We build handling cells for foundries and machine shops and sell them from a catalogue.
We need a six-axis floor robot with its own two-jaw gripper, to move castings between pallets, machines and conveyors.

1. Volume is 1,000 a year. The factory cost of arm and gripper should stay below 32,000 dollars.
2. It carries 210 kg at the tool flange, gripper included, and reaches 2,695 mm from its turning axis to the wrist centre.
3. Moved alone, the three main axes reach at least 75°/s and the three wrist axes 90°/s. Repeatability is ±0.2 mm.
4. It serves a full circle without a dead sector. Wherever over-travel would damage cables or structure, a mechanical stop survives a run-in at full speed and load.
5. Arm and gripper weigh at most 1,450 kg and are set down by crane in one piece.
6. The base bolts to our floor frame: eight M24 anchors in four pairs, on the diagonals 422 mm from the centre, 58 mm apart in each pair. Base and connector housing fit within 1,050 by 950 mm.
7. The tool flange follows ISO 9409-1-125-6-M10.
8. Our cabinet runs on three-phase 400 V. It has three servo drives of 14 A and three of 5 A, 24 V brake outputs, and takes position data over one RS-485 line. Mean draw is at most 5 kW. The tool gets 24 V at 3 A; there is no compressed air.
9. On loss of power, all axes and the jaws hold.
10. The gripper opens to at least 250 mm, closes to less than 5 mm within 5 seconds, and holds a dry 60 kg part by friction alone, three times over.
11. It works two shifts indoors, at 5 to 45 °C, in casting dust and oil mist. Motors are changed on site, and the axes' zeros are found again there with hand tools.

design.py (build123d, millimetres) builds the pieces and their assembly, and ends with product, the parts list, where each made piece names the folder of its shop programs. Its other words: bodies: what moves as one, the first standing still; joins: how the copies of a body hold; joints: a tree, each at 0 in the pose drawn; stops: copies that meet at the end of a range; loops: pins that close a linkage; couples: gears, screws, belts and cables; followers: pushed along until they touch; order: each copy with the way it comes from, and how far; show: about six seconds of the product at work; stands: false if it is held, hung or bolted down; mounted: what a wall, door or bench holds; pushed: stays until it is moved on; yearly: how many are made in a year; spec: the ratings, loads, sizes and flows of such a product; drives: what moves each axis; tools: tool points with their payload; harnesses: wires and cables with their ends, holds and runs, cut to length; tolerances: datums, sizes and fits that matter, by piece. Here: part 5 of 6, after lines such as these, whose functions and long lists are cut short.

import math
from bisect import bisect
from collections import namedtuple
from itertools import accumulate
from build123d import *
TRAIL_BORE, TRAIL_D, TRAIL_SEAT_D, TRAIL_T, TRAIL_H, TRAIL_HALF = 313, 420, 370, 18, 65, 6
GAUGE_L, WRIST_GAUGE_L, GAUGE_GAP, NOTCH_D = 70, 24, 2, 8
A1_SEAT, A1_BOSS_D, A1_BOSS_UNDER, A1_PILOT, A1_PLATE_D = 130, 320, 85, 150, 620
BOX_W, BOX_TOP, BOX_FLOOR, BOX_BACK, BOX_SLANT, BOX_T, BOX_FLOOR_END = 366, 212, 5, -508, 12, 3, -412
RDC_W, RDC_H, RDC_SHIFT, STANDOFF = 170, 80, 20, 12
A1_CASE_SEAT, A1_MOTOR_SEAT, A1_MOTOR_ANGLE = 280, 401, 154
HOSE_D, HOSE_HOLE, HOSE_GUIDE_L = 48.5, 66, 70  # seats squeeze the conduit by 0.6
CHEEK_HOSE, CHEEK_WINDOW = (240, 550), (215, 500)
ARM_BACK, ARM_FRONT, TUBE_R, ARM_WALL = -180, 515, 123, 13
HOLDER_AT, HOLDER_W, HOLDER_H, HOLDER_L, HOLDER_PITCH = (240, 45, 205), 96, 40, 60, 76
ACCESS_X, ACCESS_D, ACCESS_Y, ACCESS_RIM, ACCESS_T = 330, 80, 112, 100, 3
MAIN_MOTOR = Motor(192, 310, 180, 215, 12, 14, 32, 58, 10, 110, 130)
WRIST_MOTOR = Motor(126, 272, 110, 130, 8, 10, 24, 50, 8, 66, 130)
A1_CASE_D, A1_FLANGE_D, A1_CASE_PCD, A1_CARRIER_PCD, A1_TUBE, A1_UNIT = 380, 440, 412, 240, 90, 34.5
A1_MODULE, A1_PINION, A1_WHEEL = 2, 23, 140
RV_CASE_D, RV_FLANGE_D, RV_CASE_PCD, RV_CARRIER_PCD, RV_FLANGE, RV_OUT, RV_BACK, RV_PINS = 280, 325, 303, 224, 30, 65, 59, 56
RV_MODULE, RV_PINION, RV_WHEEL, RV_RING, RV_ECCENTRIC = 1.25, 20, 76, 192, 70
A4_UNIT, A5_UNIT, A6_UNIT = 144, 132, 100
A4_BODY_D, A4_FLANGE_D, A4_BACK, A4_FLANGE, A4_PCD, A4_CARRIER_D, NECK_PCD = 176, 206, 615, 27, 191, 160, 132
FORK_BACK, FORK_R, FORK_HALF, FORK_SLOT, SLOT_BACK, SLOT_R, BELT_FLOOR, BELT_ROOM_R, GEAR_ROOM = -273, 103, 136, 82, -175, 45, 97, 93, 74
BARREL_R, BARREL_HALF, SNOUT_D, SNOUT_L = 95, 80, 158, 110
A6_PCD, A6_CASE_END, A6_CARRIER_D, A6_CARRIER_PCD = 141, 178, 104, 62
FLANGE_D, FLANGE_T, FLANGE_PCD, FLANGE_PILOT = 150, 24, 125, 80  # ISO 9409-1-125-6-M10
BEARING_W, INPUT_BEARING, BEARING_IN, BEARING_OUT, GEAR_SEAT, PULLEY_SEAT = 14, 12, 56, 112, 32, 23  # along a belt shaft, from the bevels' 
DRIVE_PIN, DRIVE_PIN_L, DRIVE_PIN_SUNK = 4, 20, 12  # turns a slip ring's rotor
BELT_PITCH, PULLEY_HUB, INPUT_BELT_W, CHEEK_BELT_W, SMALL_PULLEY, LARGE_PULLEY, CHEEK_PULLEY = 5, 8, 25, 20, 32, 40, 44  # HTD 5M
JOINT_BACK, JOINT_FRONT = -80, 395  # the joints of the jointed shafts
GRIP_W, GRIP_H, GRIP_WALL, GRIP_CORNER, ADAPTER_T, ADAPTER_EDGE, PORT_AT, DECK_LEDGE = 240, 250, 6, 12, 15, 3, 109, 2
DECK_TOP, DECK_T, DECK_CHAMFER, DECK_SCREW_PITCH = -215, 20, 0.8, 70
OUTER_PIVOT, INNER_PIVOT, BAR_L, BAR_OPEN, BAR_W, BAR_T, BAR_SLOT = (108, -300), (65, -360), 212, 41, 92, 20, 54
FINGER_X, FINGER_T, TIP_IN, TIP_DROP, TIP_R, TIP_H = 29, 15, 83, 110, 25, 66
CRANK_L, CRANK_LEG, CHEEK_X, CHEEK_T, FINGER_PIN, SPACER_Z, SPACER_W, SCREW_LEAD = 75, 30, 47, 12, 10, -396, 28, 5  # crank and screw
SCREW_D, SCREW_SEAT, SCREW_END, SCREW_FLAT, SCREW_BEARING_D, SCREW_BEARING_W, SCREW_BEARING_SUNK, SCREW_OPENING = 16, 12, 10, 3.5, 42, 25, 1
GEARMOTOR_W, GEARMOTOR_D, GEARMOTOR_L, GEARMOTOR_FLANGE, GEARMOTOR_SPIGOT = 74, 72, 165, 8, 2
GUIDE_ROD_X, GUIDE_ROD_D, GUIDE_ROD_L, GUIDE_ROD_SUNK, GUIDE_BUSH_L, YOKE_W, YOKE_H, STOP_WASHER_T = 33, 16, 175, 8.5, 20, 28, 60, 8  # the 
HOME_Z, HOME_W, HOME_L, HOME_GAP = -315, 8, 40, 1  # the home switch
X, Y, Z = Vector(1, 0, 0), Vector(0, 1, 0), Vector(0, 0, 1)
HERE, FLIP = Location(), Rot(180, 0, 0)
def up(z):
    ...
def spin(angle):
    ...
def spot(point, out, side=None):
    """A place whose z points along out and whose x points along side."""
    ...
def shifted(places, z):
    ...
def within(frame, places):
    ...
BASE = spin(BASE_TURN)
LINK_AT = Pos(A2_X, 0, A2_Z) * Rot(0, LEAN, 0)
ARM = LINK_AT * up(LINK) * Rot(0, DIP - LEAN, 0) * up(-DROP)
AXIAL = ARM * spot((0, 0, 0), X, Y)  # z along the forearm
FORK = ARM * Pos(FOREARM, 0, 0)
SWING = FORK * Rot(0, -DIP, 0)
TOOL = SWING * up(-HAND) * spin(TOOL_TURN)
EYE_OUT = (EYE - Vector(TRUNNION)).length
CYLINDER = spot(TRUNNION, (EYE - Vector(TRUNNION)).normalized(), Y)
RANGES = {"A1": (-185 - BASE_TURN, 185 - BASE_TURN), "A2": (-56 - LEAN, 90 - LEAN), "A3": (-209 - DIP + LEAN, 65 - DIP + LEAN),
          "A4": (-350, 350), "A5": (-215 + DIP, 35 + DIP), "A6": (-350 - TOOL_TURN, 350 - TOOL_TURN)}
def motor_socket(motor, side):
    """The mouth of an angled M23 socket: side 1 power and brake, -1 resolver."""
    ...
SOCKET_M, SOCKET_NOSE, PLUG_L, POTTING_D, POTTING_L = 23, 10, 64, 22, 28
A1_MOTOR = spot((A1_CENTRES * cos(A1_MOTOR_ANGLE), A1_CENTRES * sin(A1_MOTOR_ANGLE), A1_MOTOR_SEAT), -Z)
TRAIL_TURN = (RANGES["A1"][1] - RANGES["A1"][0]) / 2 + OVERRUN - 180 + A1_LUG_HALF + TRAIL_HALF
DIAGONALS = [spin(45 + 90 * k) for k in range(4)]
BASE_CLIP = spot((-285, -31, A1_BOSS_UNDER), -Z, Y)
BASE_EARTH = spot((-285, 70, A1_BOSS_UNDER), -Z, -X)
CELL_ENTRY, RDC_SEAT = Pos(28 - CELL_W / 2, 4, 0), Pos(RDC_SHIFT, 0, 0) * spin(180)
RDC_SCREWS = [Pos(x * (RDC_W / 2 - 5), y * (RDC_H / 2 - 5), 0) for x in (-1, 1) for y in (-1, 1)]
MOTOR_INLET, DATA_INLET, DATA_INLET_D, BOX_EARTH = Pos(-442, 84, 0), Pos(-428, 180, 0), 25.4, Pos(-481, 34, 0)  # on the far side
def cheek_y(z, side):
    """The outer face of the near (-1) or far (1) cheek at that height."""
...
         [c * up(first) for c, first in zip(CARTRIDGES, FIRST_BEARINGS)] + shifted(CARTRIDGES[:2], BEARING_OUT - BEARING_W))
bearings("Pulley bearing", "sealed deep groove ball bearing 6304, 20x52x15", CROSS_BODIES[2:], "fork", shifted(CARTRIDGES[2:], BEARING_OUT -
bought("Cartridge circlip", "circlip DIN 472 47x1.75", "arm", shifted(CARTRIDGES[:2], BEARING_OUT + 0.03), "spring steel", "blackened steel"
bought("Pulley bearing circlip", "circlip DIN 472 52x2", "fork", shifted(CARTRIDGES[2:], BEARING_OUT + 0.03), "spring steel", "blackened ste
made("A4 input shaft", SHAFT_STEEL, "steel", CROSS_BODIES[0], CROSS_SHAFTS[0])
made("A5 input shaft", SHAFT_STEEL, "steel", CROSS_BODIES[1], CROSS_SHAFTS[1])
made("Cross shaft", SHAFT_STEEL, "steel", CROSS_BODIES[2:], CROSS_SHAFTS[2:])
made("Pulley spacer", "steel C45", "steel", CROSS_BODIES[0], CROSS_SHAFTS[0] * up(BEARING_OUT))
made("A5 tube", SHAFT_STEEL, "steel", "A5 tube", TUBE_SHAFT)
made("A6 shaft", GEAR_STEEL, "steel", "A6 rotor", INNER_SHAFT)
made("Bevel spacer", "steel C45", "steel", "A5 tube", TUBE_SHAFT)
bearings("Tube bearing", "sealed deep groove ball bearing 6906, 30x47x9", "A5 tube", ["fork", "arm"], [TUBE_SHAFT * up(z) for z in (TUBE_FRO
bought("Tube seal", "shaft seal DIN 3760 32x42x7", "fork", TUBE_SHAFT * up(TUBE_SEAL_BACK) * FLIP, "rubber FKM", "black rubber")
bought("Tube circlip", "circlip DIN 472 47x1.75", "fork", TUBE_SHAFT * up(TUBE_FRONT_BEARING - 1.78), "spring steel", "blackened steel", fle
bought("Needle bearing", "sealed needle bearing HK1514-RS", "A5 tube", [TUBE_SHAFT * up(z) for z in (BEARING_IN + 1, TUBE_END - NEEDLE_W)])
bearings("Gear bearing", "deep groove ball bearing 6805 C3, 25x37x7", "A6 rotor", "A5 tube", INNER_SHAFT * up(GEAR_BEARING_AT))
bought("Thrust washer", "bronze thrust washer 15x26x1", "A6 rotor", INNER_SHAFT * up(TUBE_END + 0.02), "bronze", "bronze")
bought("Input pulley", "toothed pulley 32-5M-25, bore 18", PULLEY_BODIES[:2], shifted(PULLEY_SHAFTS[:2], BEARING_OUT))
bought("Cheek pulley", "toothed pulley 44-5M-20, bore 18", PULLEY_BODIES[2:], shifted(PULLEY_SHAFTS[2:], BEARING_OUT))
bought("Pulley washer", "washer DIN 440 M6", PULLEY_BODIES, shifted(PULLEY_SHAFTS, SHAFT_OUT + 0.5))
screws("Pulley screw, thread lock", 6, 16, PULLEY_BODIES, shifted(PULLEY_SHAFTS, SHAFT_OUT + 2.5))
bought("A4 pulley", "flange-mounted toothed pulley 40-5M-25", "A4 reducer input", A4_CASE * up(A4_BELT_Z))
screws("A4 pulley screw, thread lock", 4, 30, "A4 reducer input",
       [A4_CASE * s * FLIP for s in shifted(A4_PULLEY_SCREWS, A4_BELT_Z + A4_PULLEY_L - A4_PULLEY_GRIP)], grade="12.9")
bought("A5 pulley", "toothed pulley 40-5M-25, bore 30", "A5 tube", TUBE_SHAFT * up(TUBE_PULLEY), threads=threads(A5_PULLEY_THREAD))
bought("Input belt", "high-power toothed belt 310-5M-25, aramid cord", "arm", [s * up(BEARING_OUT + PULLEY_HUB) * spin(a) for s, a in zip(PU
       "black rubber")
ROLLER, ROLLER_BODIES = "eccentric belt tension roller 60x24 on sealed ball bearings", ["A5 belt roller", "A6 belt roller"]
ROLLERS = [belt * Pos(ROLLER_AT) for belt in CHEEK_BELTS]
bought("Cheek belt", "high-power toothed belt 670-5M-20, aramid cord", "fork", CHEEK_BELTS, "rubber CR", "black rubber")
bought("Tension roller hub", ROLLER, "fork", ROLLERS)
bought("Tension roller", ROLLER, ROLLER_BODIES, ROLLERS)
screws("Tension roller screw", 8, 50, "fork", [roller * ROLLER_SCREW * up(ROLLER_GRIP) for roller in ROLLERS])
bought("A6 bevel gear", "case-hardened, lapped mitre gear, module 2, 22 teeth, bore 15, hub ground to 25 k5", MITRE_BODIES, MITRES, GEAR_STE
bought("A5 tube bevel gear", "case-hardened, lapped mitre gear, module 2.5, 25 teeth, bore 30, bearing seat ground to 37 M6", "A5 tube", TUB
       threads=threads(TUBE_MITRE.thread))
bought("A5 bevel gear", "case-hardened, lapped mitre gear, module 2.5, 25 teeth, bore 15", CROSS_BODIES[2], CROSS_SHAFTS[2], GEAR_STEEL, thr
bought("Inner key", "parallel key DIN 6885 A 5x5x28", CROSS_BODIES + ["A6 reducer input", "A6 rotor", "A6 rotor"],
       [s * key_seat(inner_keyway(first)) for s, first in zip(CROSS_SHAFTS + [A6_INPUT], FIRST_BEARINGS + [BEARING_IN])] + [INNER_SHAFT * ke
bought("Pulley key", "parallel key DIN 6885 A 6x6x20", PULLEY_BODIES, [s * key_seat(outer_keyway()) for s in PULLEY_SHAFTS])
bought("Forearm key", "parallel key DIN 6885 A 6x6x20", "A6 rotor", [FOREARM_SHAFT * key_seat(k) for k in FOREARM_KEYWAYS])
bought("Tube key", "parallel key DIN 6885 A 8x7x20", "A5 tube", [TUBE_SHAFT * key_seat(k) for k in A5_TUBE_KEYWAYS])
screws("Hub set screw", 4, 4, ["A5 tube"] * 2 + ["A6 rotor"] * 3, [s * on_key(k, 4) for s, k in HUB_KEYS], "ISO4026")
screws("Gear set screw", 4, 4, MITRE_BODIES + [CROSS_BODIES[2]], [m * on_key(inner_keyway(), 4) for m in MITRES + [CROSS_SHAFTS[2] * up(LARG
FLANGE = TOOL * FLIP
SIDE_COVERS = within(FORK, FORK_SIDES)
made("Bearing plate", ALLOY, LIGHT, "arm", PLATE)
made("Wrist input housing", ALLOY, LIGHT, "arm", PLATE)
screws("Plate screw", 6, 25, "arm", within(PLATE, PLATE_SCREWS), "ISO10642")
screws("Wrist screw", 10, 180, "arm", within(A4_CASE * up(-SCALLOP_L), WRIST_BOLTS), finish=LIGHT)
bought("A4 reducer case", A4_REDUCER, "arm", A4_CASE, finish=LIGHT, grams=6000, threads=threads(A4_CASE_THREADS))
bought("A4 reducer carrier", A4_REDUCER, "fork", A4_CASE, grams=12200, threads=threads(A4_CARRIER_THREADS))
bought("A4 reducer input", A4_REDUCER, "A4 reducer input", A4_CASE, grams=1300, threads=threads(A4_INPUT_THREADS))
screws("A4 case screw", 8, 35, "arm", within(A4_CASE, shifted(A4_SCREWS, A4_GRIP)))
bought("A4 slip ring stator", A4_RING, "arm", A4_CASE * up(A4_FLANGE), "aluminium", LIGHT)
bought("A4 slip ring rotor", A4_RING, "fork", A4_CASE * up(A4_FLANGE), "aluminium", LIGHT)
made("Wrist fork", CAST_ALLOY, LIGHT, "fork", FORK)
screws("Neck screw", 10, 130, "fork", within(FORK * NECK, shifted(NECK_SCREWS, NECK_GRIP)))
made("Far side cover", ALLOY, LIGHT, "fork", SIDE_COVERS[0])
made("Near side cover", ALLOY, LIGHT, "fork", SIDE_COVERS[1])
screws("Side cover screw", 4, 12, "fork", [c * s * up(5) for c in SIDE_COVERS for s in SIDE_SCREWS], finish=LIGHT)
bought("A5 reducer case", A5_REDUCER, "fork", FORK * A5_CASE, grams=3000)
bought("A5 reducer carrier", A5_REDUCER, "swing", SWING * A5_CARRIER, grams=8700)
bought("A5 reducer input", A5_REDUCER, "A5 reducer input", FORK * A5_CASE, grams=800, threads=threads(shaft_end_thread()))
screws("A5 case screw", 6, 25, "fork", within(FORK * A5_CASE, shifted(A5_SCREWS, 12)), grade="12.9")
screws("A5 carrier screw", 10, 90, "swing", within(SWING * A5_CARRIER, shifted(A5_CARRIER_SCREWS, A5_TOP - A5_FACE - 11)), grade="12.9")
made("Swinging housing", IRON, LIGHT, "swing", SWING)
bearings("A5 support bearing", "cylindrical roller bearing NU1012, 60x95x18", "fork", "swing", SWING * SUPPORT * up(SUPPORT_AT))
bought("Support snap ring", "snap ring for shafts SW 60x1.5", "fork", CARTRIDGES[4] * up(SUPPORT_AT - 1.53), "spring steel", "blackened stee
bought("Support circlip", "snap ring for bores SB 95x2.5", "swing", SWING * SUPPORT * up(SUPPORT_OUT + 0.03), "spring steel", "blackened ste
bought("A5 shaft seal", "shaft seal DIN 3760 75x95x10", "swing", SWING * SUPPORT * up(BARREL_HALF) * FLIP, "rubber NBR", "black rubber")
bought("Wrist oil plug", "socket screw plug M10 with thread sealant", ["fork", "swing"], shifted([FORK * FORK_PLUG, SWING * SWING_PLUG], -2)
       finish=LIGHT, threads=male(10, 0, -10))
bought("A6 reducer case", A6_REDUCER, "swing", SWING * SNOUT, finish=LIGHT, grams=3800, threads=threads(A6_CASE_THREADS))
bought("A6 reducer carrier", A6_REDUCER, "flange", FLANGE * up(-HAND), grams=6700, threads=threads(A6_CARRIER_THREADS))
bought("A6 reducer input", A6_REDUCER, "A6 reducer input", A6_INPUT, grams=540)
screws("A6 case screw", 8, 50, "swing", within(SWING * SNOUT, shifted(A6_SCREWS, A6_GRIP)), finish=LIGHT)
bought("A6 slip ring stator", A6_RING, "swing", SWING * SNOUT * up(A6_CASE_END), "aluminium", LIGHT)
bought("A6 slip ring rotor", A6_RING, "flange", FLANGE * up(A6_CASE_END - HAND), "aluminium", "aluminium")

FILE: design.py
screws("Slip ring screw", 3, 25, ["arm", "swing"], within(A4_CASE * up(A4_FLANGE + 20), A4_RING_SCREWS) + within(SWING * SNOUT * up(A6_CASE_END + 20), A6_RING_SCREWS))
bought("Rotor pin", f"heavy spring pin ISO 8752 {DRIVE_PIN}x{DRIVE_PIN_L}", ["fork", "flange"],
       shifted([FORK * NECK * A4_DRIVE, FLANGE * up(-FLANGE_T) * A6_DRIVE], DRIVE_PIN_SUNK - DRIVE_PIN_L), "spring steel", "blackened steel")
made("Tool flange", SHAFT_STEEL, LIGHT, "flange", FLANGE)
screws("Flange screw, thread lock", 10, 25, "flange", within(FLANGE * up(8 - FLANGE_T), FLANGE_SCREWS), grade="12.9")
bought("Shear pin", f"heavy spring pin ISO 8752 {SHEAR_PIN}x{SHEAR_PIN_L}", ["fork", "swing", "flange"],
       shifted(within(FORK * NECK, NECK_PINS) + [SWING * A5_CARRIER * pin * FLIP for pin in A5_PINS] + within(FLANGE * up(-FLANGE_T), FLANGE_PINS),
               SHEAR_PIN_OUT - SHEAR_PIN_L),
       "spring steel", "blackened steel")

# Gripper
BAR_BODIES, JAW_BODIES = [f"{side} {bar} link" for side in ("far", "near") for bar in ("outer", "inner")], ["far jaw", "near jaw"]
CHEEKS = [jaw * up(CHEEK_X) for jaw in JAWS]
FINGER_Z = [z - FINGER_T / 2 for z in (-FINGER_X, FINGER_X)]
PIVOT_PINS, KNUCKLE_PINS = BARS, [bar * Pos(BAR_L, 0, 0) for bar in BARS]
DRIVER_AT = TOOL * LAMP_PANEL * up(-STANDOFF) * FLIP
GEARMOTOR, BALL_SCREW = "suppressed DC gear motor 24 V 180 W, 9 N m, 150 rpm, with encoder and brake", f"ball screw {SCREW_D}x{SCREW_LEAD} with flanged nut"
made("Gripper adapter", ALLOY, DARK, "flange", TOOL)
screws("Adapter screw", 10, 25, "flange", [FLANGE * s * up(ADAPTER_T) for s in TOOL_SCREWS])
standard("Adapter dowel", "ISO2338 10x20", "flange", FLANGE * TOOL_DOWEL * up(-12))
made("Gripper housing", "aluminium 6063-T6", DARK, "flange", TOOL)
screws("Corner screw", 6, 30, "flange", within(TOOL, PORTS), "ISO10642", finish="blackened steel")
made("Gripper deck", ALLOY, DARK, "flange", TOOL)
screws("Deck screw, thread lock", 6, 16, "flange", within(TOOL, DECK_SCREWS), "ISO7380")
made("Gripper cheek", ALLOY, DARK, "flange", CHEEKS)
screws("Cheek screw", 6, 35, "flange", within(TOOL, CHEEK_SCREWS))
made("Cheek spacer", ALLOY, DARK, "flange", JAWS[0] * Pos(0, SPACER_Z, 0))
screws("Spacer screw", 6, 25, "flange", [c * Pos(0, SPACER_Z, CHEEK_T) for c in CHEEKS], "ISO7380", finish=DARK)
made("Parallel link", ALLOY, DARK, BAR_BODIES, BARS)
made("Crank", ALLOY, DARK, BAR_BODIES[::2], [bar * up(z) for bar in BARS[::2] for z in FINGER_Z])
bought("Crank dowel", "grooved pin ISO 8740 10x90", BAR_BODIES[::2], [bar * Pos(CRANK_LEG, 0, -45) for bar in BARS[::2]])
made("Crank pin", SHAFT_STEEL, "blackened steel", BAR_BODIES[::2], [bar * CRANK_PIN for bar in BARS[::2]])
standard("Crank pin clip", "DIN6799 8", BAR_BODIES[::2], [bar * CRANK_PIN * up(z) for bar in BARS[::2] for z in (-CRANK_PIN_L / 2 - 1.05, CRANK_PIN_L / 2 + 0.05)],
         flexible=True)
made("Finger", ALLOY, DARK, JAW_BODIES, [k * up(z) for k in KNUCKLES for z in FINGER_Z])
made("Finger pad", "rubber NBR", "#3f69b1 rubber", JAW_BODIES, [k * spot((-TIP_IN, -TIP_DROP, 0), Y, Z) for k in KNUCKLES])
made("Pivot pin", SHAFT_STEEL, "blackened steel", BAR_BODIES, PIVOT_PINS)
made("Knuckle pin", "stainless steel 303", "stainless steel", BAR_BODIES, KNUCKLE_PINS)

standard("Pin clip", "DIN6799 8", BAR_BODIES, [pin * up(z) for pins in zip(PIVOT_PINS, KNUCKLE_PINS) for pin, length in zip(pins, (PIVOT_L, KNUCKLE_L))
                                               for z in (-length / 2 - 1.05, length / 2 + 0.05)], flexible=True)
bought("Cheek bush", "wrapped plain bush 10x12x12", "flange", [c * p for c in CHEEKS for p in CHEEK_PIVOTS], "bronze", "bronze")
bought("Finger bush", "wrapped plain bush 10x12x15", JAW_BODIES, [k * Pos(*at, z) for k in KNUCKLES for z in FINGER_Z for at in ((0, 0), SECOND_KNUCKLE)], "bronze",
       "bronze")
made("Crosshead", "steel C45", "blackened steel", "crosshead", TOOL * up(CROSSHEAD_Z))
bought("Guide rod", f"hardened and ground precision shaft {GUIDE_ROD_D} h6 x {GUIDE_ROD_L}", "flange", within(TOOL * up(SPACER_TOP - GUIDE_ROD_SUNK), GUIDE_RODS),
       "hardened shaft steel")
bought("Guide bush", "wrapped PTFE-lined plain bush 16x18x20", "crosshead", [TOOL * rod * up(YOKE_TOP - z) for z in (GUIDE_BUSH_L, YOKE_H) for rod in GUIDE_RODS], "bronze", "bronze")
bought("Stop washer", "polyurethane buffer washer 15.5x26x8, 90 Shore A", "flange", within(TOOL * up(SPACER_TOP), GUIDE_RODS), "TPU", DARK_PLASTIC)
bought("Home switch", "inductive proximity switch 8x8x40, 24 V PNP, range 2 mm, with lead", "flange", CHEEKS[1] * HOME_SEAT, "brass", "nickel", grams=15)
screws("Home switch screw, thread lock", 3, 14, "flange", within(CHEEKS[1] * HOME_SEAT * up(HOME_W), HOME_SCREWS), "ISO10642")
bought("Ball nut", BALL_SCREW, "crosshead", TOOL * up(YOKE_TOP))
screws("Ball nut screw", 5, 20, "crosshead", within(TOOL * up(YOKE_TOP + NUT_FLANGE), NUT_SCREWS))
bought("Ball screw", BALL_SCREW, "gripper screw", GEARMOTOR_AT, threads=male(SCREW_SEAT, -GEARMOTOR_SPIGOT, 6, 1))
bearings("Screw bearing", "double-row axial angular contact bearing ZKLN1242, 12x42x25", "gripper screw", "flange", TOOL * up(DECK_TOP - SCREW_BEARING_SUNK))
standard("Screw lock nut", f"ISO4035 M{SCREW_SEAT}x1", "gripper screw", TOOL * up(DECK_TOP + SCREW_BEARING_TOP))
made("Motor spacer", ALLOY, "aluminium", "flange", TOOL * up(DECK_TOP))
bought("Gripper motor", GEARMOTOR, "flange", GEARMOTOR_AT, finish="black paint", grams=3000)
bought("Gripper motor shaft", GEARMOTOR, "gripper screw", GEARMOTOR_AT, grams=90)
screws("Gripper motor screw", 5, 35, "flange", within(GEARMOTOR_AT, shifted(GEARMOTOR_SCREWS, GEARMOTOR_FLANGE)))
made("Gripper board", "FR4", "green", "flange", DRIVER_AT)
bought("Lamp lens", "indicator lens 20x26 with stem 12", "flange", within(TOOL * LAMP_PANEL, LAMPS), "PC", "#b4c4e6 plastic")
bought("Load plate", "engraved plate 120x44x1, 'Dry parts only, 60 kg at most'", "flange", TOOL * LOAD_PLATE_AT, "aluminium", "aluminium")

# Board mounts and what holds the harness
BOARD_MOUNTS = within(RDC_AT, RDC_SCREWS) + within(DRIVER_AT, DRIVER_SCREWS)
GROMMETS = [spot((CHEEK_HOSE[0], cheek_y(CHEEK_HOSE[1] - 37, -1), CHEEK_HOSE[1]), -Y)] + within(LINK_AT, HOSE_MOUTHS)
HOLDER = ARM * spot(HOLDER_AT, -Y)
TRUNK_D, UPPER_D, WRIST_D, TOOL_CABLE_D = 36, 26, 20, 6
standard("Board standoff", f"STANDOFF M3x{STANDOFF}", ["base", "flange"], shifted(BOARD_MOUNTS, -STANDOFF))
screws("Board screw", 3, 8, ["base", "flange"], shifted(BOARD_MOUNTS, 1.6))
bought("Conduit gland", "push-in gland for conduit NW 37", "carousel", GROMMETS[0], "TPU", DARK_PLASTIC)
bought("Hose grommet", "grommet for conduit NW 37", "link arm", GROMMETS[1], "rubber NBR", "#8ea6d5 rubber")
bought("Hose guide", "sliding guide sleeve for conduit NW 37", "link arm", GROMMETS[2], "PA6", "#8ea6d5 plastic")
made("Hose holder", ALLOY, DARK, "arm", HOLDER * spin(180))
made("Holder cap", ALLOY, DARK, "arm", HOLDER)
screws("Holder screw", 8, 75, "arm", within(ARM * HOLDER_SEAT * up(HOLDER_H + HOLDER_EAR), HOLDER_SCREWS), finish=DARK)
bought("Hole cap", "soft barbed plug cap 80", ["link arm", "link arm", "carousel"], within(LINK_AT, CORE_HOLES) + [PIN_ACCESS], "TPE", "#8ea6d5 plastic")
ACCESS_COVERS = [ARM * ACCESS, PLATE * WINDOW]
made("Access cover", "aluminium 5052-H32", LIGHT, "arm", ACCESS_COVERS)
screws("Access cover screw", 4, 10, "arm", [cover * s for cover in ACCESS_COVERS for s in shifted(ACCESS_SCREWS, ACCESS_T)], "ISO7380", finish=LIGHT)
bought("Hole plug", "tapered rubber plug 8", "arm", within(ARM, shifted(ARM_MOUTHS + END_MOUTHS, -5)), "rubber NBR", "#8ea6d5 rubber")
bought("Carousel plug", "tapered rubber plug 8", "carousel", [h.place for h in CAROUSEL_TOOLING_HOLES], "rubber NBR", "#8ea6d5 rubber")
bought("Trunk clip", f"cushioned P-clip {TRUNK_D}", ["base", "carousel", "carousel"], [BASE * BASE_CLIP] + CAROUSEL_CLIPS, finish="zinc steel")
bought("Wrist cable clip", f"cushioned P-clip {WRIST_D}", "arm", ARM * ARM_CLIPS[0], finish="zinc steel")
bought("Arm cable clip", f"cushioned P-clip {UPPER_D}", "arm", ARM * ARM_CLIPS[1], finish="zinc steel")
screws("Clip screw, thread lock", 8, 16, ["base", "carousel", "carousel", "arm", "arm"], shifted([BASE * BASE_CLIP] + CAROUSEL_CLIPS + within(ARM, ARM_CLIPS), 3))
POWER_SOCKETS = [place * motor_socket(motor, 1) for motor, places in ((MAIN_MOTOR, MAIN_MOTORS), (WRIST_MOTOR, MOTORS_AT)) for place in places]
bought("Motor plug", "M23 power plug, 6 poles, 630 V 28 A, with screen crimp ring and potting backshell", ["carousel", "arm", "arm"], POWER_SOCKETS, "zinc", "nickel",
       grams=130, threads=[{**male(SOCKET_M, 1 - SOCKET_NOSE, 0, 1)[0], "male": False}])
bought("Plug potting", "two-part polyurethane potting resin", ["carousel", "arm", "arm"], shifted(POWER_SOCKETS, PLUG_L - POTTING_L), "resin", "black plastic")
LOCK_WASHER_T = 0.8
EARTHS = {"base": BASE * BASE_EARTH, "carousel": CAROUSEL_EARTH, "link arm": LINK_AT * LINK_EARTH, "arm": ARM * ARM_EARTH}
bought("Earth lock washer", "serrated lock washer DIN 6798 A 8.4", list(EARTHS), list(EARTHS.values()), "spring steel", "zinc steel")
screws("Earth screw", 8, 16, list(EARTHS), shifted(EARTHS.values(), LOCK_WASHER_T + 1))
MAIN_EARTH = FAR_SIDE * BOX_EARTH * up(BOX_T)
standard("Main earth nut", "CLINCH M6", "base", FAR_SIDE * BOX_EARTH * FLIP)
bought("Main earth lock washer", "serrated lock washer DIN 6798 A 6.4", "base", MAIN_EARTH, "spring steel", "zinc steel")
screws("Main earth screw", 6, 12, "base", MAIN_EARTH * up(LOCK_WASHER_T + 1))
bought("Tool cable clip", f"cushioned P-clip {TOOL_CABLE_D}", "fork", within(SIDE_COVERS[0], COVER_CLIPS), finish="zinc steel")
screws("Tool clip screw", 4, 6, "fork", within(SIDE_COVERS[0], shifted(COVER_CLIPS, 1.5)))

def copies(name, piece=None):
    piece = make_screw(*SCREWS[name]) if piece is None else piece
    return [place * piece for place in PARTS[name].places]


def every(*names):
    return [f"{name}-{k + 1}" for name in names for k in range(len(PARTS[name].places))]


def share(k, of, *names):
    """The k-th of so many equal lots of each piece's copies."""
    return [copy for name in names for i, copy in enumerate(every(name)) if i * of // len(PARTS[name].places) == k]


# ================================================================ Motion

def way(place, local=Z):
    return (place * Pos(local)).position - place.position


def hinge(moves, on, place, axis=Z, name=None):
    return {"name": name or moves, "type": "hinge", "on": on, "moves": moves, "at": place.position, "axis": way(place, axis), **({"range": RANGES[name]} if name else {})}


def loop(first, second, place, axis=Z, **more):
    return {"between": [first, second], "at": place.position, "axis": way(place, axis), **more}


def couple(follows, drive, ratio, follower, driver, **more):
    return {"follows": follows, "drive": drive, "ratio": ratio, "between": [follower, driver], **more}


BODIES = {"base": []}
for piece, item in PARTS.items():
    for copy, body in zip(every(piece), item.bodies):
        BODIES.setdefault(body, []).append(copy)

RV_RATIO, BELT_RATIO = 1 + RV_PINS * RV_WHEEL / RV_PINION, LARGE_PULLEY / SMALL_PULLEY
JOINTS = [
    hinge("carousel", "base", up(A1_SEAT + 80), -Z, "A1"),
    hinge("link arm", "carousel", CARRIERS[0], -Z, "A2"),
    hinge("arm", "link arm", CARRIERS[1], -Z, "A3"),
    hinge("fork", "arm", A4_CASE, Z, "A4"),
    hinge("swing", "fork", FORK, Y, "A5"),
    hinge("flange", "swing", SWING * SNOUT * up(SNOUT_L + 30), -Z, "A6"),
    {"name": "grip", "type": "slide", "on": "flange", "moves": "crosshead", "at": (TOOL * up(DECK_UNDER)).position, "axis": Z, "range": [GRIP_STOP, GRIP_STROKE]},
    {**hinge("trailing stop", "base", up(A1_SEAT + TRAIL_T / 2), -Z), "range": [-TRAIL_TURN, TRAIL_TURN]},
    hinge("cylinder", "carousel", CYLINDER, X),
    {"name": "piston", "type": "slide", "on": "cylinder", "moves": "piston", "at": ROD_AT.position, "axis": way(CYLINDER)},
    hinge("A1 centre gear", "carousel", up(A1_CASE_SEAT + 20), -Z),
    hinge("A1 rotor", "carousel", A1_MOTOR),
    hinge("A2 rotor", "carousel", MAIN_MOTORS[1], -Z),
    hinge("A3 rotor", "arm", MAIN_MOTORS[2], -Z),
    *(hinge(body, "link arm", place, -Z) for body, place in zip(*PARTS["Main reducer crank gear"][1:])),
    hinge("A4 reducer input", "fork", A4_CASE * up(-30)),
    hinge("A5 reducer input", "fork", FORK * A5_CASE * up(BELT_FLOOR)),
    hinge("A6 reducer input", "swing", A6_INPUT * up(SNOUT_L)),
    *(hinge(body, on, place * up(BARREL_HALF)) for body, on, place in zip(CROSS_BODIES, CARTRIDGE_BODIES[:4] + ["swing"], CROSS_SHAFTS)),
    *(hinge(body, "fork", place) for body, place in zip(ROLLER_BODIES, ROLLERS)),
    hinge("A5 tube", "fork", TUBE_SHAFT * up(TUBE_FRONT_BEARING)),
    *(hinge(body, "arm", place * up(JOINT_SPAN)) for body, place in zip(*PARTS["Jointed shaft"][1:])),
    *(hinge(body, "arm", cup * up(ARM_BACK - JOINT_BACK)) for body, cup in zip(WRIST_ROTORS, BACK_CUPS)),
    hinge("A6 rotor", "fork", INNER_SHAFT * up(BEARING_IN)),
    hinge("gripper screw", "flange", TOOL * up(DECK_TOP)),
    *(hinge(body, "flange", bar) for body, bar in zip(BAR_BODIES, BARS)),
    *(hinge(jaw, bar, knuckle) for jaw, bar, knuckle in zip(JAW_BODIES, BAR_BODIES[::2], KNUCKLES)),
]
LOOPS = [
    loop("piston", "link arm", CYLINDER * up(EYE_OUT), X),
    *(loop(bar, jaw, pin) for bar, jaw, pin in zip(BAR_BODIES[1::2], JAW_BODIES, KNUCKLE_PINS[1::2])),
    *(loop("crosshead", body, bar * CRANK_PIN, type="slot", along=way(TOOL, Y)) for body, bar in zip(BAR_BODIES[::2], BARS[::2])),
]
COUPLES = [
    couple("A1 centre gear", "A1", A1_UNIT, "A1 reducer centre gear-1", "A1 reducer carrier-1", unit=True),
    couple("A1 rotor", "A1 centre gear", -A1_WHEEL / A1_PINION, "A1 pinion-1", "A1 reducer centre gear-1"),
    *(couple(f"A{2 + k // 2} crank {1 + k % 2}", f"A{2 + k // 2}", RV_PINS * (-1, 1)[k // 2], f"Main reducer crank gear-{k + 1}",
             f"Main reducer {('carrier-1', 'case-2')[k // 2]}", unit=True) for k in range(4)),
    couple("A2 rotor", "A2 crank 1", -RV_RATIO / RV_PINS, "A2 pinion-1", "Main reducer crank gear-1"),
    couple("A3 rotor", "A3 crank 1", -RV_RATIO / RV_PINS, "A3 pinion-1", "Main reducer crank gear-3"),
    couple("A4 reducer input", "A4", -A4_UNIT, "A4 reducer input-1", "A4 reducer carrier-1", unit=True),
    couple("A4 input shaft", "A4 reducer input", BELT_RATIO, "Input pulley-1", "A4 pulley-1", belt="Input belt-1"),
    couple("A4 jointed shaft", "A4 input shaft", 1, "Jointed shaft-1", "Wrist cup-1"),
    couple("A4 rotor", "A4 jointed shaft", 1, "Motor cup-1", "Jointed shaft-1"),
    couple("A5 reducer input", "A5", -A5_UNIT, "A5 reducer input-1", "A5 reducer carrier-1", unit=True),
    couple("A5 cross shaft", "A5 reducer input", 1, "Cheek pulley-1", "Cheek pulley-4", belt="Cheek belt-1"),
    *({"follows": body, "drive": shaft, "between": [f"Tension roller-{k}", f"Cheek pulley-{k}"], "belt": f"Cheek belt-{k}", "crossed": True}
      for k, (body, shaft) in enumerate(zip(ROLLER_BODIES, CROSS_BODIES[2:]), 1)),
    couple("A5 tube", "A5 cross shaft", -1, "A5 tube bevel gear-1", "A5 bevel gear-1"),
    couple("A5 input shaft", "A5 tube", -BELT_RATIO, "Input pulley-2", "A5 pulley-1", belt="Input belt-2"),
    couple("A5 jointed shaft", "A5 input shaft", 1, "Jointed shaft-2", "Wrist cup-2"),
    couple("A5 rotor", "A5 jointed shaft", 1, "Motor cup-2", "Jointed shaft-2"),
    couple("A6 reducer input", "A6", A6_UNIT, "A6 reducer input-1", "A6 reducer carrier-1", unit=True),
    couple("A6 front shaft", "A6 reducer input", -1, "A6 bevel gear-3", "A6 bevel gear-4"),
    couple("A6 rear shaft", "A6 front shaft", 1, "Cheek pulley-2", "Cheek pulley-3", belt="Cheek belt-2"),
    couple("A6 rotor", "A6 rear shaft", -1, "A6 bevel gear-1", "A6 bevel gear-2"),
    couple("gripper screw", "grip", -360 / SCREW_LEAD, "Ball screw-1", "Ball nut-1", unit=True),
]


def drive(joint, motor, k, rated, peak, speed, **more):
    return {"joint": joint, "by": [f"{motor}-{k}", f"{motor} rotor-{k}"], "rated": rated, "peak": peak, "speed": speed, "brake": True, **more}


# Rated: motor x ratio x 0.85, or the reducer's rating where that is less.
# Peak: what the reducer allows in starting and stopping; for the grip, what the board's limit of 10 A gives (the motor is rated at 8.5 A).
# At full reach the counterbalance carries two thirds of A2's load. A6's motor turns with A5 as well as with A4
DRIVES = [
    drive("A1", "Main motor", 1, 3100, 7800, 86),
    drive("A2", "Main motor", 2, 4350, 12000, 84),
    drive("A3", "Main motor", 3, 4350, 12000, 84),
    drive("A4", "Wrist motor", 1, 1200, 2400, 100),
    drive("A5", "Wrist motor", 2, 1100, 1800, 110, **{"with": "A4"}),
    drive("A6", "Wrist motor", 3, 600, 1100, 184, **{"with": "A4"}),
    {"joint": "grip", "by": ["Gripper motor-1", "Gripper motor shaft-1"], "rated": 9700, "peak": 11400, "speed": 12, "brake": True},
]


# ================================================================ Joins and order of assembly

def joined(names, hosts, how="press"):
    """The copies go to the hosts evenly, in turn."""
    return [[copy, hosts[k * len(hosts) // len(names)], how] for k, copy in enumerate(names)]


SHAFTS, SLEEVES, PULLEYS = every(*BELT_SHAFTS), every("Input cartridge", "Bearing cartridge", "Support cartridge"), every("Input pulley", "Cheek pulley")
# Flange sealant closes the reducers' faces, the wrist's flanges and the side covers, and thread lock holds every set screw and lock nut; neither is drawn
JOINS = (
    joined(every("Box side", "Socket plate", "Board cell"), ["Connector box-1"], "weld") + joined(["Cell back-1"], ["Board cell-1"], "weld")
    + joined(["Cable entry-1"], ["Cell back-1"]) + joined(["Trunnion ring-1"], ["Barrel-1"], "weld")
    + joined(every("Lid nut"), ["Connector box-1"]) + joined(every("Inlet nut"), every("Socket plate", "Box side")) + joined(["Main earth nut-1"], ["Socket plate-1"])
    + joined(every("Board standoff"), ["Cell back-1", "Gripper housing-1"]) + joined(every("Lamp lens", "Load plate"), ["Gripper housing-1"], "glue")
    + joined(every("A1 shaft seal", "Carousel plug"), ["Carousel-1"]) + joined(["A3 shaft seal-1"], ["Arm housing-1"])
    + joined(every("Hub dowel"), every("Main reducer carrier")) + joined(every("Hub diamond pin"), every("Main reducer carrier"))
    + joined(every("Conduit gland", "Hose grommet"), ["Carousel-1", "Link arm-1"]) + joined(["Hose guide-1"], ["Link arm-1"], "glue")
    + joined(every("Hole cap"), ["Link arm-1", "Link arm-1", "Carousel-1"]) + joined(every("Hole plug"), ["Arm housing-1"])
    + joined(every("Trunnion bush"), ["Trunnion ring-1"]) + joined(["Rod gland-1"], ["Front end plate-1"])
    + joined(every("Shaft bearing inner ring", "Pulley bearing inner ring"), 2 * SHAFTS) + joined(every("Shaft bearing outer ring", "Pulley bearing outer ring"), 2 * SLEEVES)
    + joined(every("Cartridge seal"), SLEEVES[2:]) + joined(["Tube seal-1"], ["A4 reducer carrier-1"])
    + joined(["A5 shaft seal-1"], ["Swinging housing-1"]) + joined(every("Shear pin"), every("A4 reducer carrier", "A5 reducer carrier", "A6 reducer carrier"))
    + joined(every("Tube bearing inner ring", "Needle bearing"), ["A5 tube-1"]) + joined(every("Tube bearing outer ring"), ["A4 reducer carrier-1", "Bearing plate-1"])
    + joined(every("Gear bearing inner ring", "Gear bearing outer ring"), ["A6 bevel gear-1", "A5 tube bevel gear-1"])
    + joined(every("A5 support bearing inner ring", "A5 support bearing outer ring"), [SLEEVES[-1], "Swinging housing-1"])
    + joined(every("Rotor pin"), ["Wrist fork-1", "Tool flange-1"]) + joined(["Adapter dowel-1"], ["Gripper adapter-1"])
    + joined(["Screw bearing inner ring-1"], ["Ball screw-1"]) + joined(every("Guide bush"), ["Crosshead-1"])
    + joined(every("Cheek bush"), every("Gripper cheek")) + joined(every("Finger bush"), every("Finger")) + joined(every("Finger"), every("Finger pad"), "glue")
    + joined(every("Plug potting"), every("Motor plug"), "glue")
    + joined(every("Crank dowel"), ["Parallel link-1", "Parallel link-3"]) + joined(every("Crank"), every("Crank dowel"))
)


def first(*names):
    return [{"put": list(names)}]


def put(names, towards, travel, **more):
    return [{"put": names if isinstance(names, list) else [names], "from": towards, "travel": travel, **more}]


def led_in(names, *moves):
    return [{"put": names, "path": list(moves)}]


def in_turn(names, towards, travel):
    return [step for name in names for step in put(name, towards, travel)]


def axially(names, travel=None, sense=1):
    """Each copy comes along its own z, screws from their length away; like ones from one side share a step."""
    lots = {}
    for copy in names:
        piece, number = copy.rsplit("-", 1)
        towards = way(PARTS[piece].places[int(number) - 1]) * sense
        lots.setdefault((piece, *(round(v, 4) for v in towards)), put([], towards, travel or SCREWS[piece][2] + 3)[0])["put"].append(copy)
    return list(lots.values())


def group(name, *steps):
    return [{"group": name, "steps": [step for lot in steps for step in lot]}]


def motor_parts(name, k):
    return [f"{name}{part}-{k}" for part in ("", " rotor", " brake", " resolver")]


def bearing(name, k):
    return [f"{name} inner ring-{k}", f"{name} outer ring-{k}"]


def fit_main_motor(k):
    axis = way(MAIN_MOTORS[k - 1])
    return (group(f"A{k} drive", first(*motor_parts("Main motor", k)), in_turn([f"Motor O-ring-{k}", f"A{k} pinion-1"], axis, 70), axially([f"Pinion set screw-{k}"]))
            + put(f"@A{k} drive", -axis, 800 if k == 1 else 340) + axially(share(k - 1, 3, "Main motor screw")))


def fit_main_reducer(k):
    return (group(f"A{k + 2} reducer", first(*share(k, 2, "Main reducer case", "Main reducer carrier", "Main reducer crank gear")),
                  put(f"Reducer O-ring-{k + 1}", Y, 70), put(share(k, 2, "Hub dowel", "Hub diamond pin"), -Y, 20))
            + put(f"@A{k + 2} reducer", -Y, 80) + axially(share(k + 1, 3, "Case screw")))


def fit_hub_cover(k, cover):
    return group(f"hub cover {k}", first(f"{cover}-1"), put(f"Cover O-ring-{k}", Y, 20)) + put(f"@hub cover {k}", -Y, 140) + axially(every(f"{cover} screw"))


def fit_input_cartridge(k):
    axis = way(CARTRIDGES[k - 1])
    return (group(f"belt shaft {k}", first(SHAFTS[k - 1]), put(bearing("Shaft bearing", k), -axis, 50), put(bearing("Shaft bearing", len(SHAFTS) + k), axis, 75))
            + group(f"cartridge {k}", first(SLEEVES[k - 1]), in_turn([f"@belt shaft {k}", f"Cartridge circlip-{k}"] + ["Pulley spacer-1"] * (k == 1), axis, 140),
                    axially([f"Inner key-{k}", f"Pulley key-{k}"], 6))
            + put(f"@cartridge {k}", axis, 130) + axially(share(k - 1, 2, "Cartridge clamp washer", "Cartridge clamp screw"), 120))


def fit_cartridge(k, on_nose, set_screw):
    """The first bearing and the seal, lip toward the gears, are each pressed to a shoulder. The shaft then enters under a fitting sleeve, while a tube backs the bearing."""
    axis = way(CARTRIDGES[k - 1])
    return (group(f"belt shaft {k}", first(SHAFTS[k - 1]), put(bearing("Pulley bearing", k - 2), axis, 75))
            + group(f"cartridge {k}", first(SLEEVES[k - 1]),
                    in_turn([bearing("Shaft bearing", k), f"Cartridge seal-{k - 2}", f"@belt shaft {k}", f"Pulley bearing circlip-{k - 2}"], axis, 140),
                    axially([f"Inner key-{k}", f"Pulley key-{k}"], 6), in_turn(on_nose, -axis, 70), axially([set_screw]))
            + put(f"@cartridge {k}", axis, 130) + axially(share(k - 3, 3, "Cartridge screw")))


def fit_motor_plug(k):
    down_the_tower = [X * 35, Z * 550] * (k == 1)
    return (group(f"motor plug {k}", first(f"Motor plug-{k}"), [{"put": [f"Plug potting-{k}"], "in_place": "poured"}])
            + led_in([f"@motor plug {k}"], way(POWER_SOCKETS[k - 1]) * (SOCKET_NOSE + 5), *down_the_tower))


def fit_pulley(k):
    return axially([PULLEYS[k - 1], f"Pulley washer-{k}"], 45) + axially([f"Pulley screw, thread lock-{k}"])


def wound(name):
    return [{"put": [name], "in_place": "wound"}]


def fit_jointed_shaft(k):
    """A hand in the access hole leads the front cup on to its key."""
    shaft = share(k - 1, 2, "Motor cup", "Jointed shaft", "Wrist cup", "Joint boot")
    return (led_in(shaft, AHEAD * -(GEAR_SEAT + 2), way(JOINTED[k - 1]) * -700) + in_turn([f"Shaft spring-{k}", f"Backup ring-{k}"], -AHEAD, 80)
            + put(motor_parts("Wrist motor", k), -AHEAD, 70) + axially(share(k - 1, 3, "Wrist motor screw")))


def fit_jaw(k):
    along, outward, outer, inner = way(JAWS[k]), way(JAWS[k], X), 2 * k + 1, 2 * k + 2
    bar = way(BARS[2 * k], X)
    return (group(f"cranked link {k + 1}", first(f"Parallel link-{outer}"), put(share(k, 2, "Crank"), -bar, 70),
                  in_turn([f"Crank dowel-{k + 1}", f"Crank pin-{k + 1}"], along, 110), put(share(k, 2, "Crank pin clip"), -bar, 14))
            + put(f"@cranked link {k + 1}", outward, 120) + put(f"Parallel link-{inner}", bar, 120) + axially(share(k, 2, "Pivot pin"), 140)
            + group(f"jaw {k + 1}", first(f"Finger pad-{k + 1}"), put(share(k, 2, "Finger"), Z, 60), put(share(2 * k, 4, "Finger bush"), -along, 20),
                    put(share(2 * k + 1, 4, "Finger bush"), along, 20))
            + put(f"@jaw {k + 1}", bar, 80) + axially(share(k, 2, "Knuckle pin"), 110) + put(share(k, 2, "Pin clip"), -bar, 14))


AHEAD, PULL, REARWARD, BOX_FAR = way(AXIAL), way(CYLINDER), way(LID_AT), way(BASE, Y)
# The robot is built on a stand that leaves the base's underside free, and is anchored last. The reducers and both rooms of bevel gears get oil.
# Clip and earth screws are only started at their steps, and are tightened once the harness lies in the clips
ORDER = (
    first("Base-1") + axially(["Trunk clip-1", "Earth lock washer-1", "Drain pipe-1"], 100) + axially(["Clip screw, thread lock-1", "Earth screw-1"])
    + in_turn(every("Trailing stop", "A1 buffer"), Z, 160) + axially(every("Buffer screw, thread lock")[:4]) + put("Ring guard-1", Z, 160)
    + axially(["Gauge cartridge-1"], GAUGE_L)
    + group("box side", first("Box side-1"), axially(share(1, 2, "Inlet nut"), 10))
    + group("socket plate", first("Socket plate-1"), axially(share(0, 2, "Inlet nut") + every("Main earth nut"), 10))
    + group("cell back", first("Cell back-1"), put(share(0, 2, "Board standoff"), -REARWARD, 15))
    + group("connector box", first("Connector box-1"), axially(every("Lid nut"), 10), in_turn(["Board cell-1", "@cell back"], -REARWARD, 30),
            put("@box side", -BOX_FAR, 20), put("@socket plate", BOX_FAR, 30), axially(every("Main earth lock washer", "Main earth screw"), 15),
            put("Side panel-1", -BOX_FAR, 20), axially(every("Side panel screw")),
            in_turn(["Motor inlet-1", "Data inlet-1"], BOX_FAR, 30), axially(every("Inlet screw")), put("Data inlet nut-1", -BOX_FAR, 20))
    + in_turn(["@connector box", "Box cover-1"], Z, 280) + axially(every("Guard screw"))
    + group("A1 reducer", first(*every("A1 reducer case", "A1 reducer carrier", "A1 reducer centre gear")), put("A1 O-ring-1", Z, 80))
    + group("carousel", first("Carousel-1"), in_turn(["A1 shaft seal-1", "@A1 reducer"], -Z, 90), axially(share(0, 3, "Case screw")),
            axially(every("Oil plug")[1:] + every("Carousel plug"), 20),
            led_in(["Oil plug-1"], Z * 30, X * -50, Z * 800), axially(["Trunk clip-2", "Trunk clip-3", "Earth lock washer-2"], 30),
            axially(["Clip screw, thread lock-2"]), led_in(["Clip screw, thread lock-3"], Y * -65, X * -90, Z * 500),
            led_in(["Earth screw-2"], Y * -65, Z * 650), put("Conduit gland-1", -Y, 30))
    + put("@carousel", Z, 170) + axially(every("A1 carrier screw")) + fit_main_motor(1) + fit_main_reducer(0)
    + group("link arm", first("Link arm-1"), axially(["Hose grommet-1", "Hole cap-1", "Hole cap-2"], 20), axially(["Hose guide-1"], HOSE_GUIDE_L + 5),
            axially(["Earth lock washer-3", "Earth screw-3"], 170), axially(every("Buffer", "Short buffer") + every("Gauge cartridge")[1:3], GAUGE_L + 5),
            axially(every("Buffer screw, thread lock", "Short buffer screw, thread lock")[4:]))
    + put("@link arm", -Y, 80) + axially(every("A2 carrier screw")) + fit_main_motor(2)
    + group("arm", first("Arm housing-1"), put("A3 shaft seal-1", -Y, 80), fit_main_reducer(1),
            axially(["Wrist cable clip-1", "Arm cable clip-1", "Earth lock washer-4"], 30),
            axially(["Clip screw, thread lock-4", "Clip screw, thread lock-5", "Earth screw-4"]),
            axially(every("Hole plug"), 20), put("Hose holder-1", way(ARM), 50))
    + put("@arm", Y, 90) + axially(every("A3 carrier screw")) + fit_main_motor(3) + fit_hub_cover(1, "Foot cover") + fit_hub_cover(2, "Head cover")
    + axially(["A3 oil plug-1"], 25)
    # Counterbalance: it goes in with its grease only, and gets its gas once both its ends are pinned
    + group("gland", first("Rod gland-1"), in_turn(["Rod seal-2", "Rod seal-1", "Rod wiper-1", "Gland O-ring-1"], PULL, 50))
    + group("front end", first("Front end plate-1"), in_turn(["@gland", "Barrel O-ring-2"], -PULL, 55), put(every("Filling valve", "Pressure gauge"), PULL, 15))
    + group("piston", first("Piston rod-1"), in_turn(every("Spigot O-ring", "Piston", "Piston washer", "Piston screw, thread lock"), -PULL, 65),
            in_turn(every("Piston seal")[::-1], -PULL, 50), wound("Piston guide band-1"), wound("Piston guide band-2"))
    + group("liner", first("Liner-1"), put("Liner O-ring-1", -PULL, 15), put("@piston", -PULL, 600))
    + group("rear end", first("Rear end plate-1"), put("Barrel O-ring-1", PULL, 20), put("Breather-1", -PULL, 15))
    + group("counterbalance", first("Barrel-1"), put("Trunnion ring-1", -PULL, 160), axially(every("Trunnion bush"), 25), put("@rear end", -PULL, 20),
            put("@liner", PULL, 470), put("@front end", PULL, 160),
            put(every("Tie rod"), PULL, 520), axially(every("Tie rod nut"), 20), put("Rod eye-1", PULL, 40))
    + put("@counterbalance", Vector(-0.6, 0, 0.8), 400) + axially(every("Trunnion pin"), 85)
    + put(every("Thrust ring"), Vector(-0.6, 0, 0.8), 120)
    + put("Eye pin-1", -Y, 160) + axially(every("Pin set screw"), 45) + axially(every("Grease nipple") + ["Hole cap-3"], 15)
    # Wrist, on a bench
    + group("A6 gear", first(*every("A6 reducer case", "A6 reducer carrier", "A6 reducer input")), axially(["Inner key-6"], 5), put("A6 bevel gear-4", Z, 40),
            axially(["Gear set screw-4"]), axially(share(2, 3, "Shear pin"), 15))
    + group("hand", first("Swinging housing-1"), in_turn(every("A5 support bearing outer ring", "Support circlip", "A5 shaft seal"), -Y, 40), put("@A6 gear", -Z, 110),
            axially(every("A6 case screw")), in_turn([every("A6 slip ring stator", "A6 slip ring rotor")], -Z, 40), axially(share(1, 2, "Slip ring screw")),
            group("flange", first("Tool flange-1"), put("Rotor pin-2", Z, 15)), put("@flange", -Z, 30), axially(every("Flange screw, thread lock")),
            axially(["A6 gauge holder-1"], 30), axially(every("A6 gauge holder screw, thread lock")), axially(["Wrist gauge cartridge-2"], 30))
    + group("A5 tube", first("A5 tube-1"), put("Needle bearing-1", AHEAD, 15), put("Needle bearing-2", -AHEAD, 15), put(bearing("Tube bearing", 1), AHEAD, 55))
    + group("A6 shaft", first("A6 shaft-1"), axially(["Inner key-7"], 5), put("A6 bevel gear-1", AHEAD, 40), put(bearing("Gear bearing", 1), -AHEAD, 340),
            axially(["Gear set screw-1"]))
    + group("bearing plate", first("Bearing plate-1"), put(bearing("Tube bearing", 2), AHEAD, 15),
            fit_input_cartridge(1), fit_input_cartridge(2), fit_pulley(1), fit_pulley(2), wound("Input belt-1"), wound("Input belt-2"))
    + group("wrist", first(*every("A4 reducer case", "A4 reducer carrier", "A4 reducer input")), put("A4 pulley-1", -AHEAD, 35),
            axially(every("A4 pulley screw, thread lock")), axially(share(0, 3, "Shear pin"), 15),
            put("Tube seal-1", AHEAD, 50), put("@A5 tube", AHEAD, 260),
            in_turn(["Tube circlip-1", "Bevel spacer-1"], AHEAD, 50), led_in(["Tube key-1"], way(TUBE_SHAFT, X) * 4.5, AHEAD * 40),
            axially(["Tube key-2"], 8), put("A5 tube bevel gear-1", AHEAD, 45), put("A5 pulley-1", -AHEAD, 80),
            axially(["Hub set screw-1", "Hub set screw-2"], 20), put("@A6 shaft", AHEAD, 350), put("Thrust washer-1", -AHEAD, 40), axially(["Inner key-8"], 5),
            put("Wrist input housing-1", -AHEAD, 210), axially(every("A4 case screw")), put("@bearing plate", -AHEAD, 150), axially(every("Plate screw")),
            put("Front coupling-1", -AHEAD, 40), axially(["Hub set screw-5"], 14),
            group("forearm shaft", first("Forearm shaft-1"), axially(every("Forearm key"), 8), put("Rear coupling-1", -AHEAD, 35), axially(["Hub set screw-4"], 14)),
            put("@forearm shaft", -AHEAD, 35), axially(["Hub set screw-3"], 14))
    + put("@wrist", AHEAD, 720) + axially(every("Wrist screw")) + put(motor_parts("Wrist motor", 3), -AHEAD, 70) + axially(share(2, 3, "Wrist motor screw"))
    + fit_jointed_shaft(1) + fit_jointed_shaft(2) + led_in(["Access cover-1"], Y, way(ARM) * 30, Y * 40) + axially(["Access cover-2"], 30)
    + axially(every("Access cover screw")) + axially(["Gauge holder-1"], 70) + axially(every("Gauge holder screw, thread lock")) + axially(["Gauge cartridge-4"], GAUGE_L)
    + put(every("A4 slip ring stator", "A4 slip ring rotor"), AHEAD, 110) + axially(share(0, 2, "Slip ring screw"))
    + group("fork", first("Wrist fork-1"), put("Rotor pin-1", -AHEAD, 15)) + put("@fork", AHEAD, 80)
    + axially(every("Neck screw")) + put("Wrist buffer-1", AHEAD, 300) + axially(every("Wrist buffer screw, thread lock"), 70)
    + group("A5 reducer", first(*every("A5 reducer case", "A5 reducer carrier", "A5 reducer input")), axially(share(1, 3, "Shear pin"), 15))
    + put("@hand", AHEAD, 260) + put("@A5 reducer", Y, 120) + axially(every("A5 case screw", "A5 carrier screw"))
    + axially(["Pulley key-6"], 5) + axially(["Wrist gauge cartridge-1"] + every("Wrist oil plug"), 30)
    + fit_cartridge(3, ["Cartridge O-ring-1", "A5 bevel gear-1"], "Gear set screw-5") + fit_cartridge(4, ["Cartridge O-ring-2", "A6 bevel gear-2"], "Gear set screw-2")
    + fit_cartridge(5, ["A5 support bearing inner ring-1", "Support snap ring-1", "A6 bevel gear-3"], "Gear set screw-3")
    + [step for k in (3, 4, 5, 6) for step in fit_pulley(k)] + wound("Cheek belt-1") + wound("Cheek belt-2")
    + [step for k in (0, 1) for step in put(share(k, 2, "Tension roller hub", "Tension roller"), way(ROLLERS[k]), 55)] + axially(every("Tension roller screw"))
    + axially(every("Far side cover", "Near side cover", "Tool cable clip"), 20) + axially(every("Side cover screw", "Tool clip screw"))
    # Gripper: its M12 plug is screwed tight on the bare flange, and the adapter then goes over the lead
    + group("adapter", first("Gripper adapter-1"), put("Adapter dowel-1", Z, 15)) + put("@adapter", -Z, 20) + axially(every("Adapter screw"))
    + group("crosshead", first("Crosshead-1"), put(share(0, 2, "Guide bush"), Z, 25), put(share(1, 2, "Guide bush"), -Z, 25))
    + group("screw drive", first("Ball screw-1", "Ball nut-1"), put("@crosshead", -Z, 70), axially(every("Ball nut screw")))
    + group("switch cheek", first("Gripper cheek-2"), axially(["Home switch-1"], 15), axially(every("Home switch screw, thread lock")))
    + group("gripper works", first("Gripper deck-1"), put(bearing("Screw bearing", 1), Z, 25), put("@screw drive", -Z, 60), put("Screw lock nut-1", Z, 35),
            put("Motor spacer-1", Z, 50), put(every("Gripper motor", "Gripper motor shaft"), Z, 40),
            axially(every("Gripper motor screw"), 200), in_turn(["Gripper cheek-1", "@switch cheek"], -Z, 150), axially(every("Cheek screw")), axially(every("Cheek bush"), 15),
            in_turn([every("Guide rod"), every("Stop washer"), "Cheek spacer-1"], -Z, GUIDE_ROD_L + 25),
            axially(every("Spacer screw")), fit_jaw(0), fit_jaw(1))
    + group("gripper", first("Gripper housing-1"), axially(every("Lamp lens", "Load plate"), 10), axially(share(1, 2, "Board standoff"), 15, -1), axially(["Gripper board-1"], 20),
            axially(share(1, 2, "Board screw")),
            put("@gripper works", -Z, 230), axially(every("Deck screw, thread lock")))
    + put("@gripper", -Z, 60) + led_in(share(0, 2, "Corner screw"), Z * 33, way(TOOL, X) * 200) + led_in(share(1, 2, "Corner screw"), Z * 33, way(TOOL, X) * -60)
    + [step for k in range(1, 7) for step in fit_motor_plug(k)]
    # After the main harness
    + put("Holder cap-1", way(ARM), 50) + axially(every("Holder screw")) + in_turn(["Cable entry-1", "Resolver board-1"], REARWARD, 90) + axially(share(0, 2, "Board screw"), 70)
    + in_turn(["Lid gasket-1", "Box lid-1"], REARWARD, 40) + axially(every("Lid screw"))
    + [step for name in ("Anchor washer", "Anchor bolt") for k, d in enumerate(DIAGONALS) for step in led_in(share(k, 4, name), Z * 60, way(BASE * d, X) * 250)]
    + axially(every("Lifting plug"), 20)
)


# ================================================================ Wiring

def end(copy, plug, place, out=Z, **more):
    return {"on": copy, "by": plug, "at": place.position, "out": way(place, out), **more}


def hold(copy, place):
    return {"by": copy, "at": place.position, "along": way(place)}


def clip_hold(name, k, *sizes):
    return hold(f"{name}-{k}", PARTS[name].places[k - 1] * clip_eye(*sizes))


def via(frame, *points):
    return [(frame * Pos(*p)).position for p in points]


def covered(cover, *run):
    return {"via": list(run), "cover": cover}


def cable(kind, d, start, finish, nets, colours, amps, first_pin=1, first_socket=1):
    return {"kind": kind, "d": d, "from": start, "to": finish,
            "cores": [[net, str(first_pin + k), str(first_socket + k), colour, a] for k, (net, colour, a) in enumerate(zip(nets, colours, amps))]}


def power_cables(k):
    """A1 twists the trunk by 185 degrees each way on 0.7 m, which cables of 6.8 mm bear; so the main motors have single cores."""
    amps = 14 if k <= 3 else 5
    cores = [("U", "black", amps), ("V", "brown", amps), ("W", "grey", amps), ("PE", "green-yellow", 0), ("BRAKE_P", "red", 1), ("BRAKE_N", "blue", 1)]
    lots = [("1x4 screened torsion core 600 V", 5.6, n, n + 1) for n in range(4)] if k <= 3 else [("4x0.75 screened torsion cable 600 V", 6.4, 0, 4)]
    return [cable(kind, d, "motor inlet", f"A{k} power", *zip(*((f"A{k}_{net}", colour, a) for net, colour, a in cores[start:stop])), 6 * k - 5 + start, 1 + start)
            for kind, d, start, stop in lots + [("2x0.34 torsion cable", 4.2, 4, 6)]]


def resolver_nets(k):
    return [f"EXC{k}", "GND", *(f"{winding}{k}_{side}" for winding in ("SIN", "COS") for side in "PN")]


def resolver_cable(k):
    return cable("6x0.14 screened twisted robot cable", 5, f"A{k} input", f"A{k} resolver", resolver_nets(k),
                 ("white", "brown", "green", "yellow", "grey", "pink"), (0.05, 0.05, 0.01, 0.01, 0.01, 0.01))


def bus_cable(start, finish, amps, first_pin=1):
    return cable("4x0.75 screened twisted robot cable", TOOL_CABLE_D + 0.4, start, finish, ("+24V_IN", "GND", "BUS_A", "BUS_B"), ("brown", "blue", "white", "black"),
                 (amps, amps, 0.05, 0.05), first_pin)


SERVOS = ([(copy, MAIN_MOTOR, place) for copy, place in zip(every("Main motor"), MAIN_MOTORS)]
          + [(copy, WRIST_MOTOR, place) for copy, place in zip(every("Wrist motor"), MOTORS_AT)])
CONDUIT, A4_RING_AT = "blue conduit 37", A4_CASE * up(A4_FLANGE)
# Each motor's branch: the hold that it leaves, the lengths of its power and resolver cables, and its way.
BRANCHES = [("tower", (300, 220)), ("tower", (550, 515), (190, 150, 505), (215, 215, 500)), ("arm", (290, 255)), ("rear", (480, 450)), ("rear", (350, 360)),
            ("rear", (375, 360))]
BOX_FORK = BASE * spot((-350, 14, 78), Vector(1, -0.3, -0.45).normalized(), Vector(0.3, 1, 0))
HARNESSES = [
    {"name": "Main",
     "ends": {"motor inlet": end("Socket plate-1", "heavy-duty 42", FAR_SIDE * MOTOR_INLET * up(BOX_T + 6), drawn="Motor inlet-1", amps=40, fitted_in_place=True),
              "data inlet": end("Socket plate-1", "M23 12", FAR_SIDE * DATA_INLET * up(14), drawn="Data inlet-1", fitted_in_place=True),
              "bus": {"board": "Resolver board-1", "ref": "J1", "after": "Board screw-4"},
              **{f"A{k} input": {"board": "Resolver board-1", "ref": f"J{k + 2}", "keyed": "numbered sleeves", "after": "Board screw-4"} for k in range(1, 7)},
              **{f"A{k} power": end(copy, "M23 6", POWER_SOCKETS[k - 1] * up(PLUG_L), drawn=f"Plug potting-{k}", keyed="numbered sleeves and stepped lengths",
                                    fitted_in_place=True)
                 for k, (copy, _, _) in enumerate(SERVOS, 1)},
              **{f"A{k} resolver": end(copy, "M23 12", place * motor_socket(motor, -1), keyed="numbered sleeves and stepped lengths")
                 for k, (copy, motor, place) in enumerate(SERVOS, 1)},
              **{f"{body} earth": end(copy, "ring M8", place * up(LOCK_WASHER_T), X, row=way(place)) for copy,
                 (body, place) in zip(every("Earth screw"), EARTHS.items())},
              "box earth": end("Main earth screw-1", "ring M6", MAIN_EARTH * up(LOCK_WASHER_T), Y, row=way(MAIN_EARTH)),
              "tool": end("A4 slip ring stator-1", "M12 4", A4_RING_AT * Pos(TUBE_R + 12, 0, 2), -Z)},
     "after": "@motor plug 6",
     "holds": {"entry": {**hold("Cable entry-1", CELL_BACK * CELL_ENTRY * up(2)), "after": "Cable entry-1"}, "fork": {"at": BOX_FORK.position, "along": way(BOX_FORK)},
               "base": clip_hold("Trunk clip", 1, TRUNK_D), "top": clip_hold("Trunk clip", 2, TRUNK_D), "tower": clip_hold("Trunk clip", 3, TRUNK_D),
               **{name: hold(copy, place * up(-5)) for name, copy, place in zip(("cheek", "foot"), every("Conduit gland", "Hose grommet"), GROMMETS)},
               "holder": {**hold("Hose holder-1", HOLDER), "after": "Holder screw-2"}, "arm": clip_hold("Arm cable clip", 1, UPPER_D),
               "rear": clip_hold("Wrist cable clip", 1, WRIST_D)},
     "runs": [covered("ties", "motor inlet", 270, "base"), ["data inlet", 220, "fork"], ["bus", 225, "entry", 78, "fork", 69, "base"],
              *([f"A{k} input", length, "entry"] for k, length in enumerate((215, 195, 180, 150, 130, 120), 1)),
              ["base", 1070, *via(BASE, (-120, 0, 66), (-25, 0, 130), (0, 0, 260), (0, 0, 480)), "top"],
              covered("ties", "top", 455, (50, 70, 905), "tower", 300, "cheek"),
              covered(CONDUIT, "cheek", 560, (235, -165, 590), (290, -250, 635), (370, -270, 760), "foot"),
              covered(CONDUIT, "foot", 1800, *via(LINK_AT, (-100, -220, 620)), *via(GROMMETS[2], (0, 0, -90), (0, 0, 40)), (540, -335, 2030), (750, -310, 2010),
                      (790, -160, 2115), "holder"),
              covered("ties", "holder", 505, *via(ARM, (330, 175, 170), (410, 150, 30)), "arm", 290, "rear"),
              ["motor inlet", 80, "box earth"], ["motor inlet", 205, "base earth"], ["foot", 285, "link arm earth"],
              ["tower", 150, "carousel earth"], ["arm", 165, "arm earth"],
              ["holder", 590, *via(ARM, (330, 165, 170), (540, 140, 20)), "tool"],
              *(run for k, (start, (power, resolver), *points) in enumerate(BRANCHES, 1)
                for run in (covered("sleeve", start, power, *points, f"A{k} power"), [start, resolver, *points, f"A{k} resolver"]))],
     "wires": [["PE", f"motor inlet.{pin}", f"{body} earth.1", "4 mm2 green-yellow flex"] for pin, body in enumerate(["box", *EARTHS], 37)],
     "cables": [*(lead for k in range(1, 7) for lead in power_cables(k)), *map(resolver_cable, range(1, 7)),
                bus_cable("data inlet", "bus", 0.4), bus_cable("data inlet", "tool", 3, 5)]},

    {"name": "Wrist",
     "ends": {"rotor": end("A4 slip ring rotor-1", "lead", A4_RING_AT * Pos(98, 0, 34), X),
              "stator": end("A6 slip ring stator-1", "M12 4", SWING * SNOUT * Pos(A6_RING_LEAD, 0, A6_CASE_END + 13), X)},
     "holds": {"neck": clip_hold("Tool cable clip", 1, TOOL_CABLE_D, 4), "cheek": clip_hold("Tool cable clip", 2, TOOL_CABLE_D, 4)},
     "runs": [["rotor", 145, "neck", 98, "cheek", 355, *via(FORK, (-10, 175, -20)), "stator"]],
     "cables": [bus_cable("rotor", "stator", 3)]},
    {"name": "Flange", "after": "Tool clip screw-2",
     "ends": {"rotor": end("A6 slip ring rotor-1", "M12 4", FLANGE * TOOL_LEAD * up(-1)),
              "board": {"board": "Gripper board-1", "ref": "J1", "keyed": "red housing and label"}},
     "runs": [covered("sleeve", "rotor", 260, "board")],
     "wires": [[net, f"rotor.{k}", f"board.{k}", f"0.5 mm2 {colour} flex", amps]
               for k, (net, colour, amps) in enumerate((("+24V_IN", "brown", 3), ("GND", "blue", 3), ("BUS_A", "white", 0.05), ("BUS_B", "black", 0.05)), 1)]},
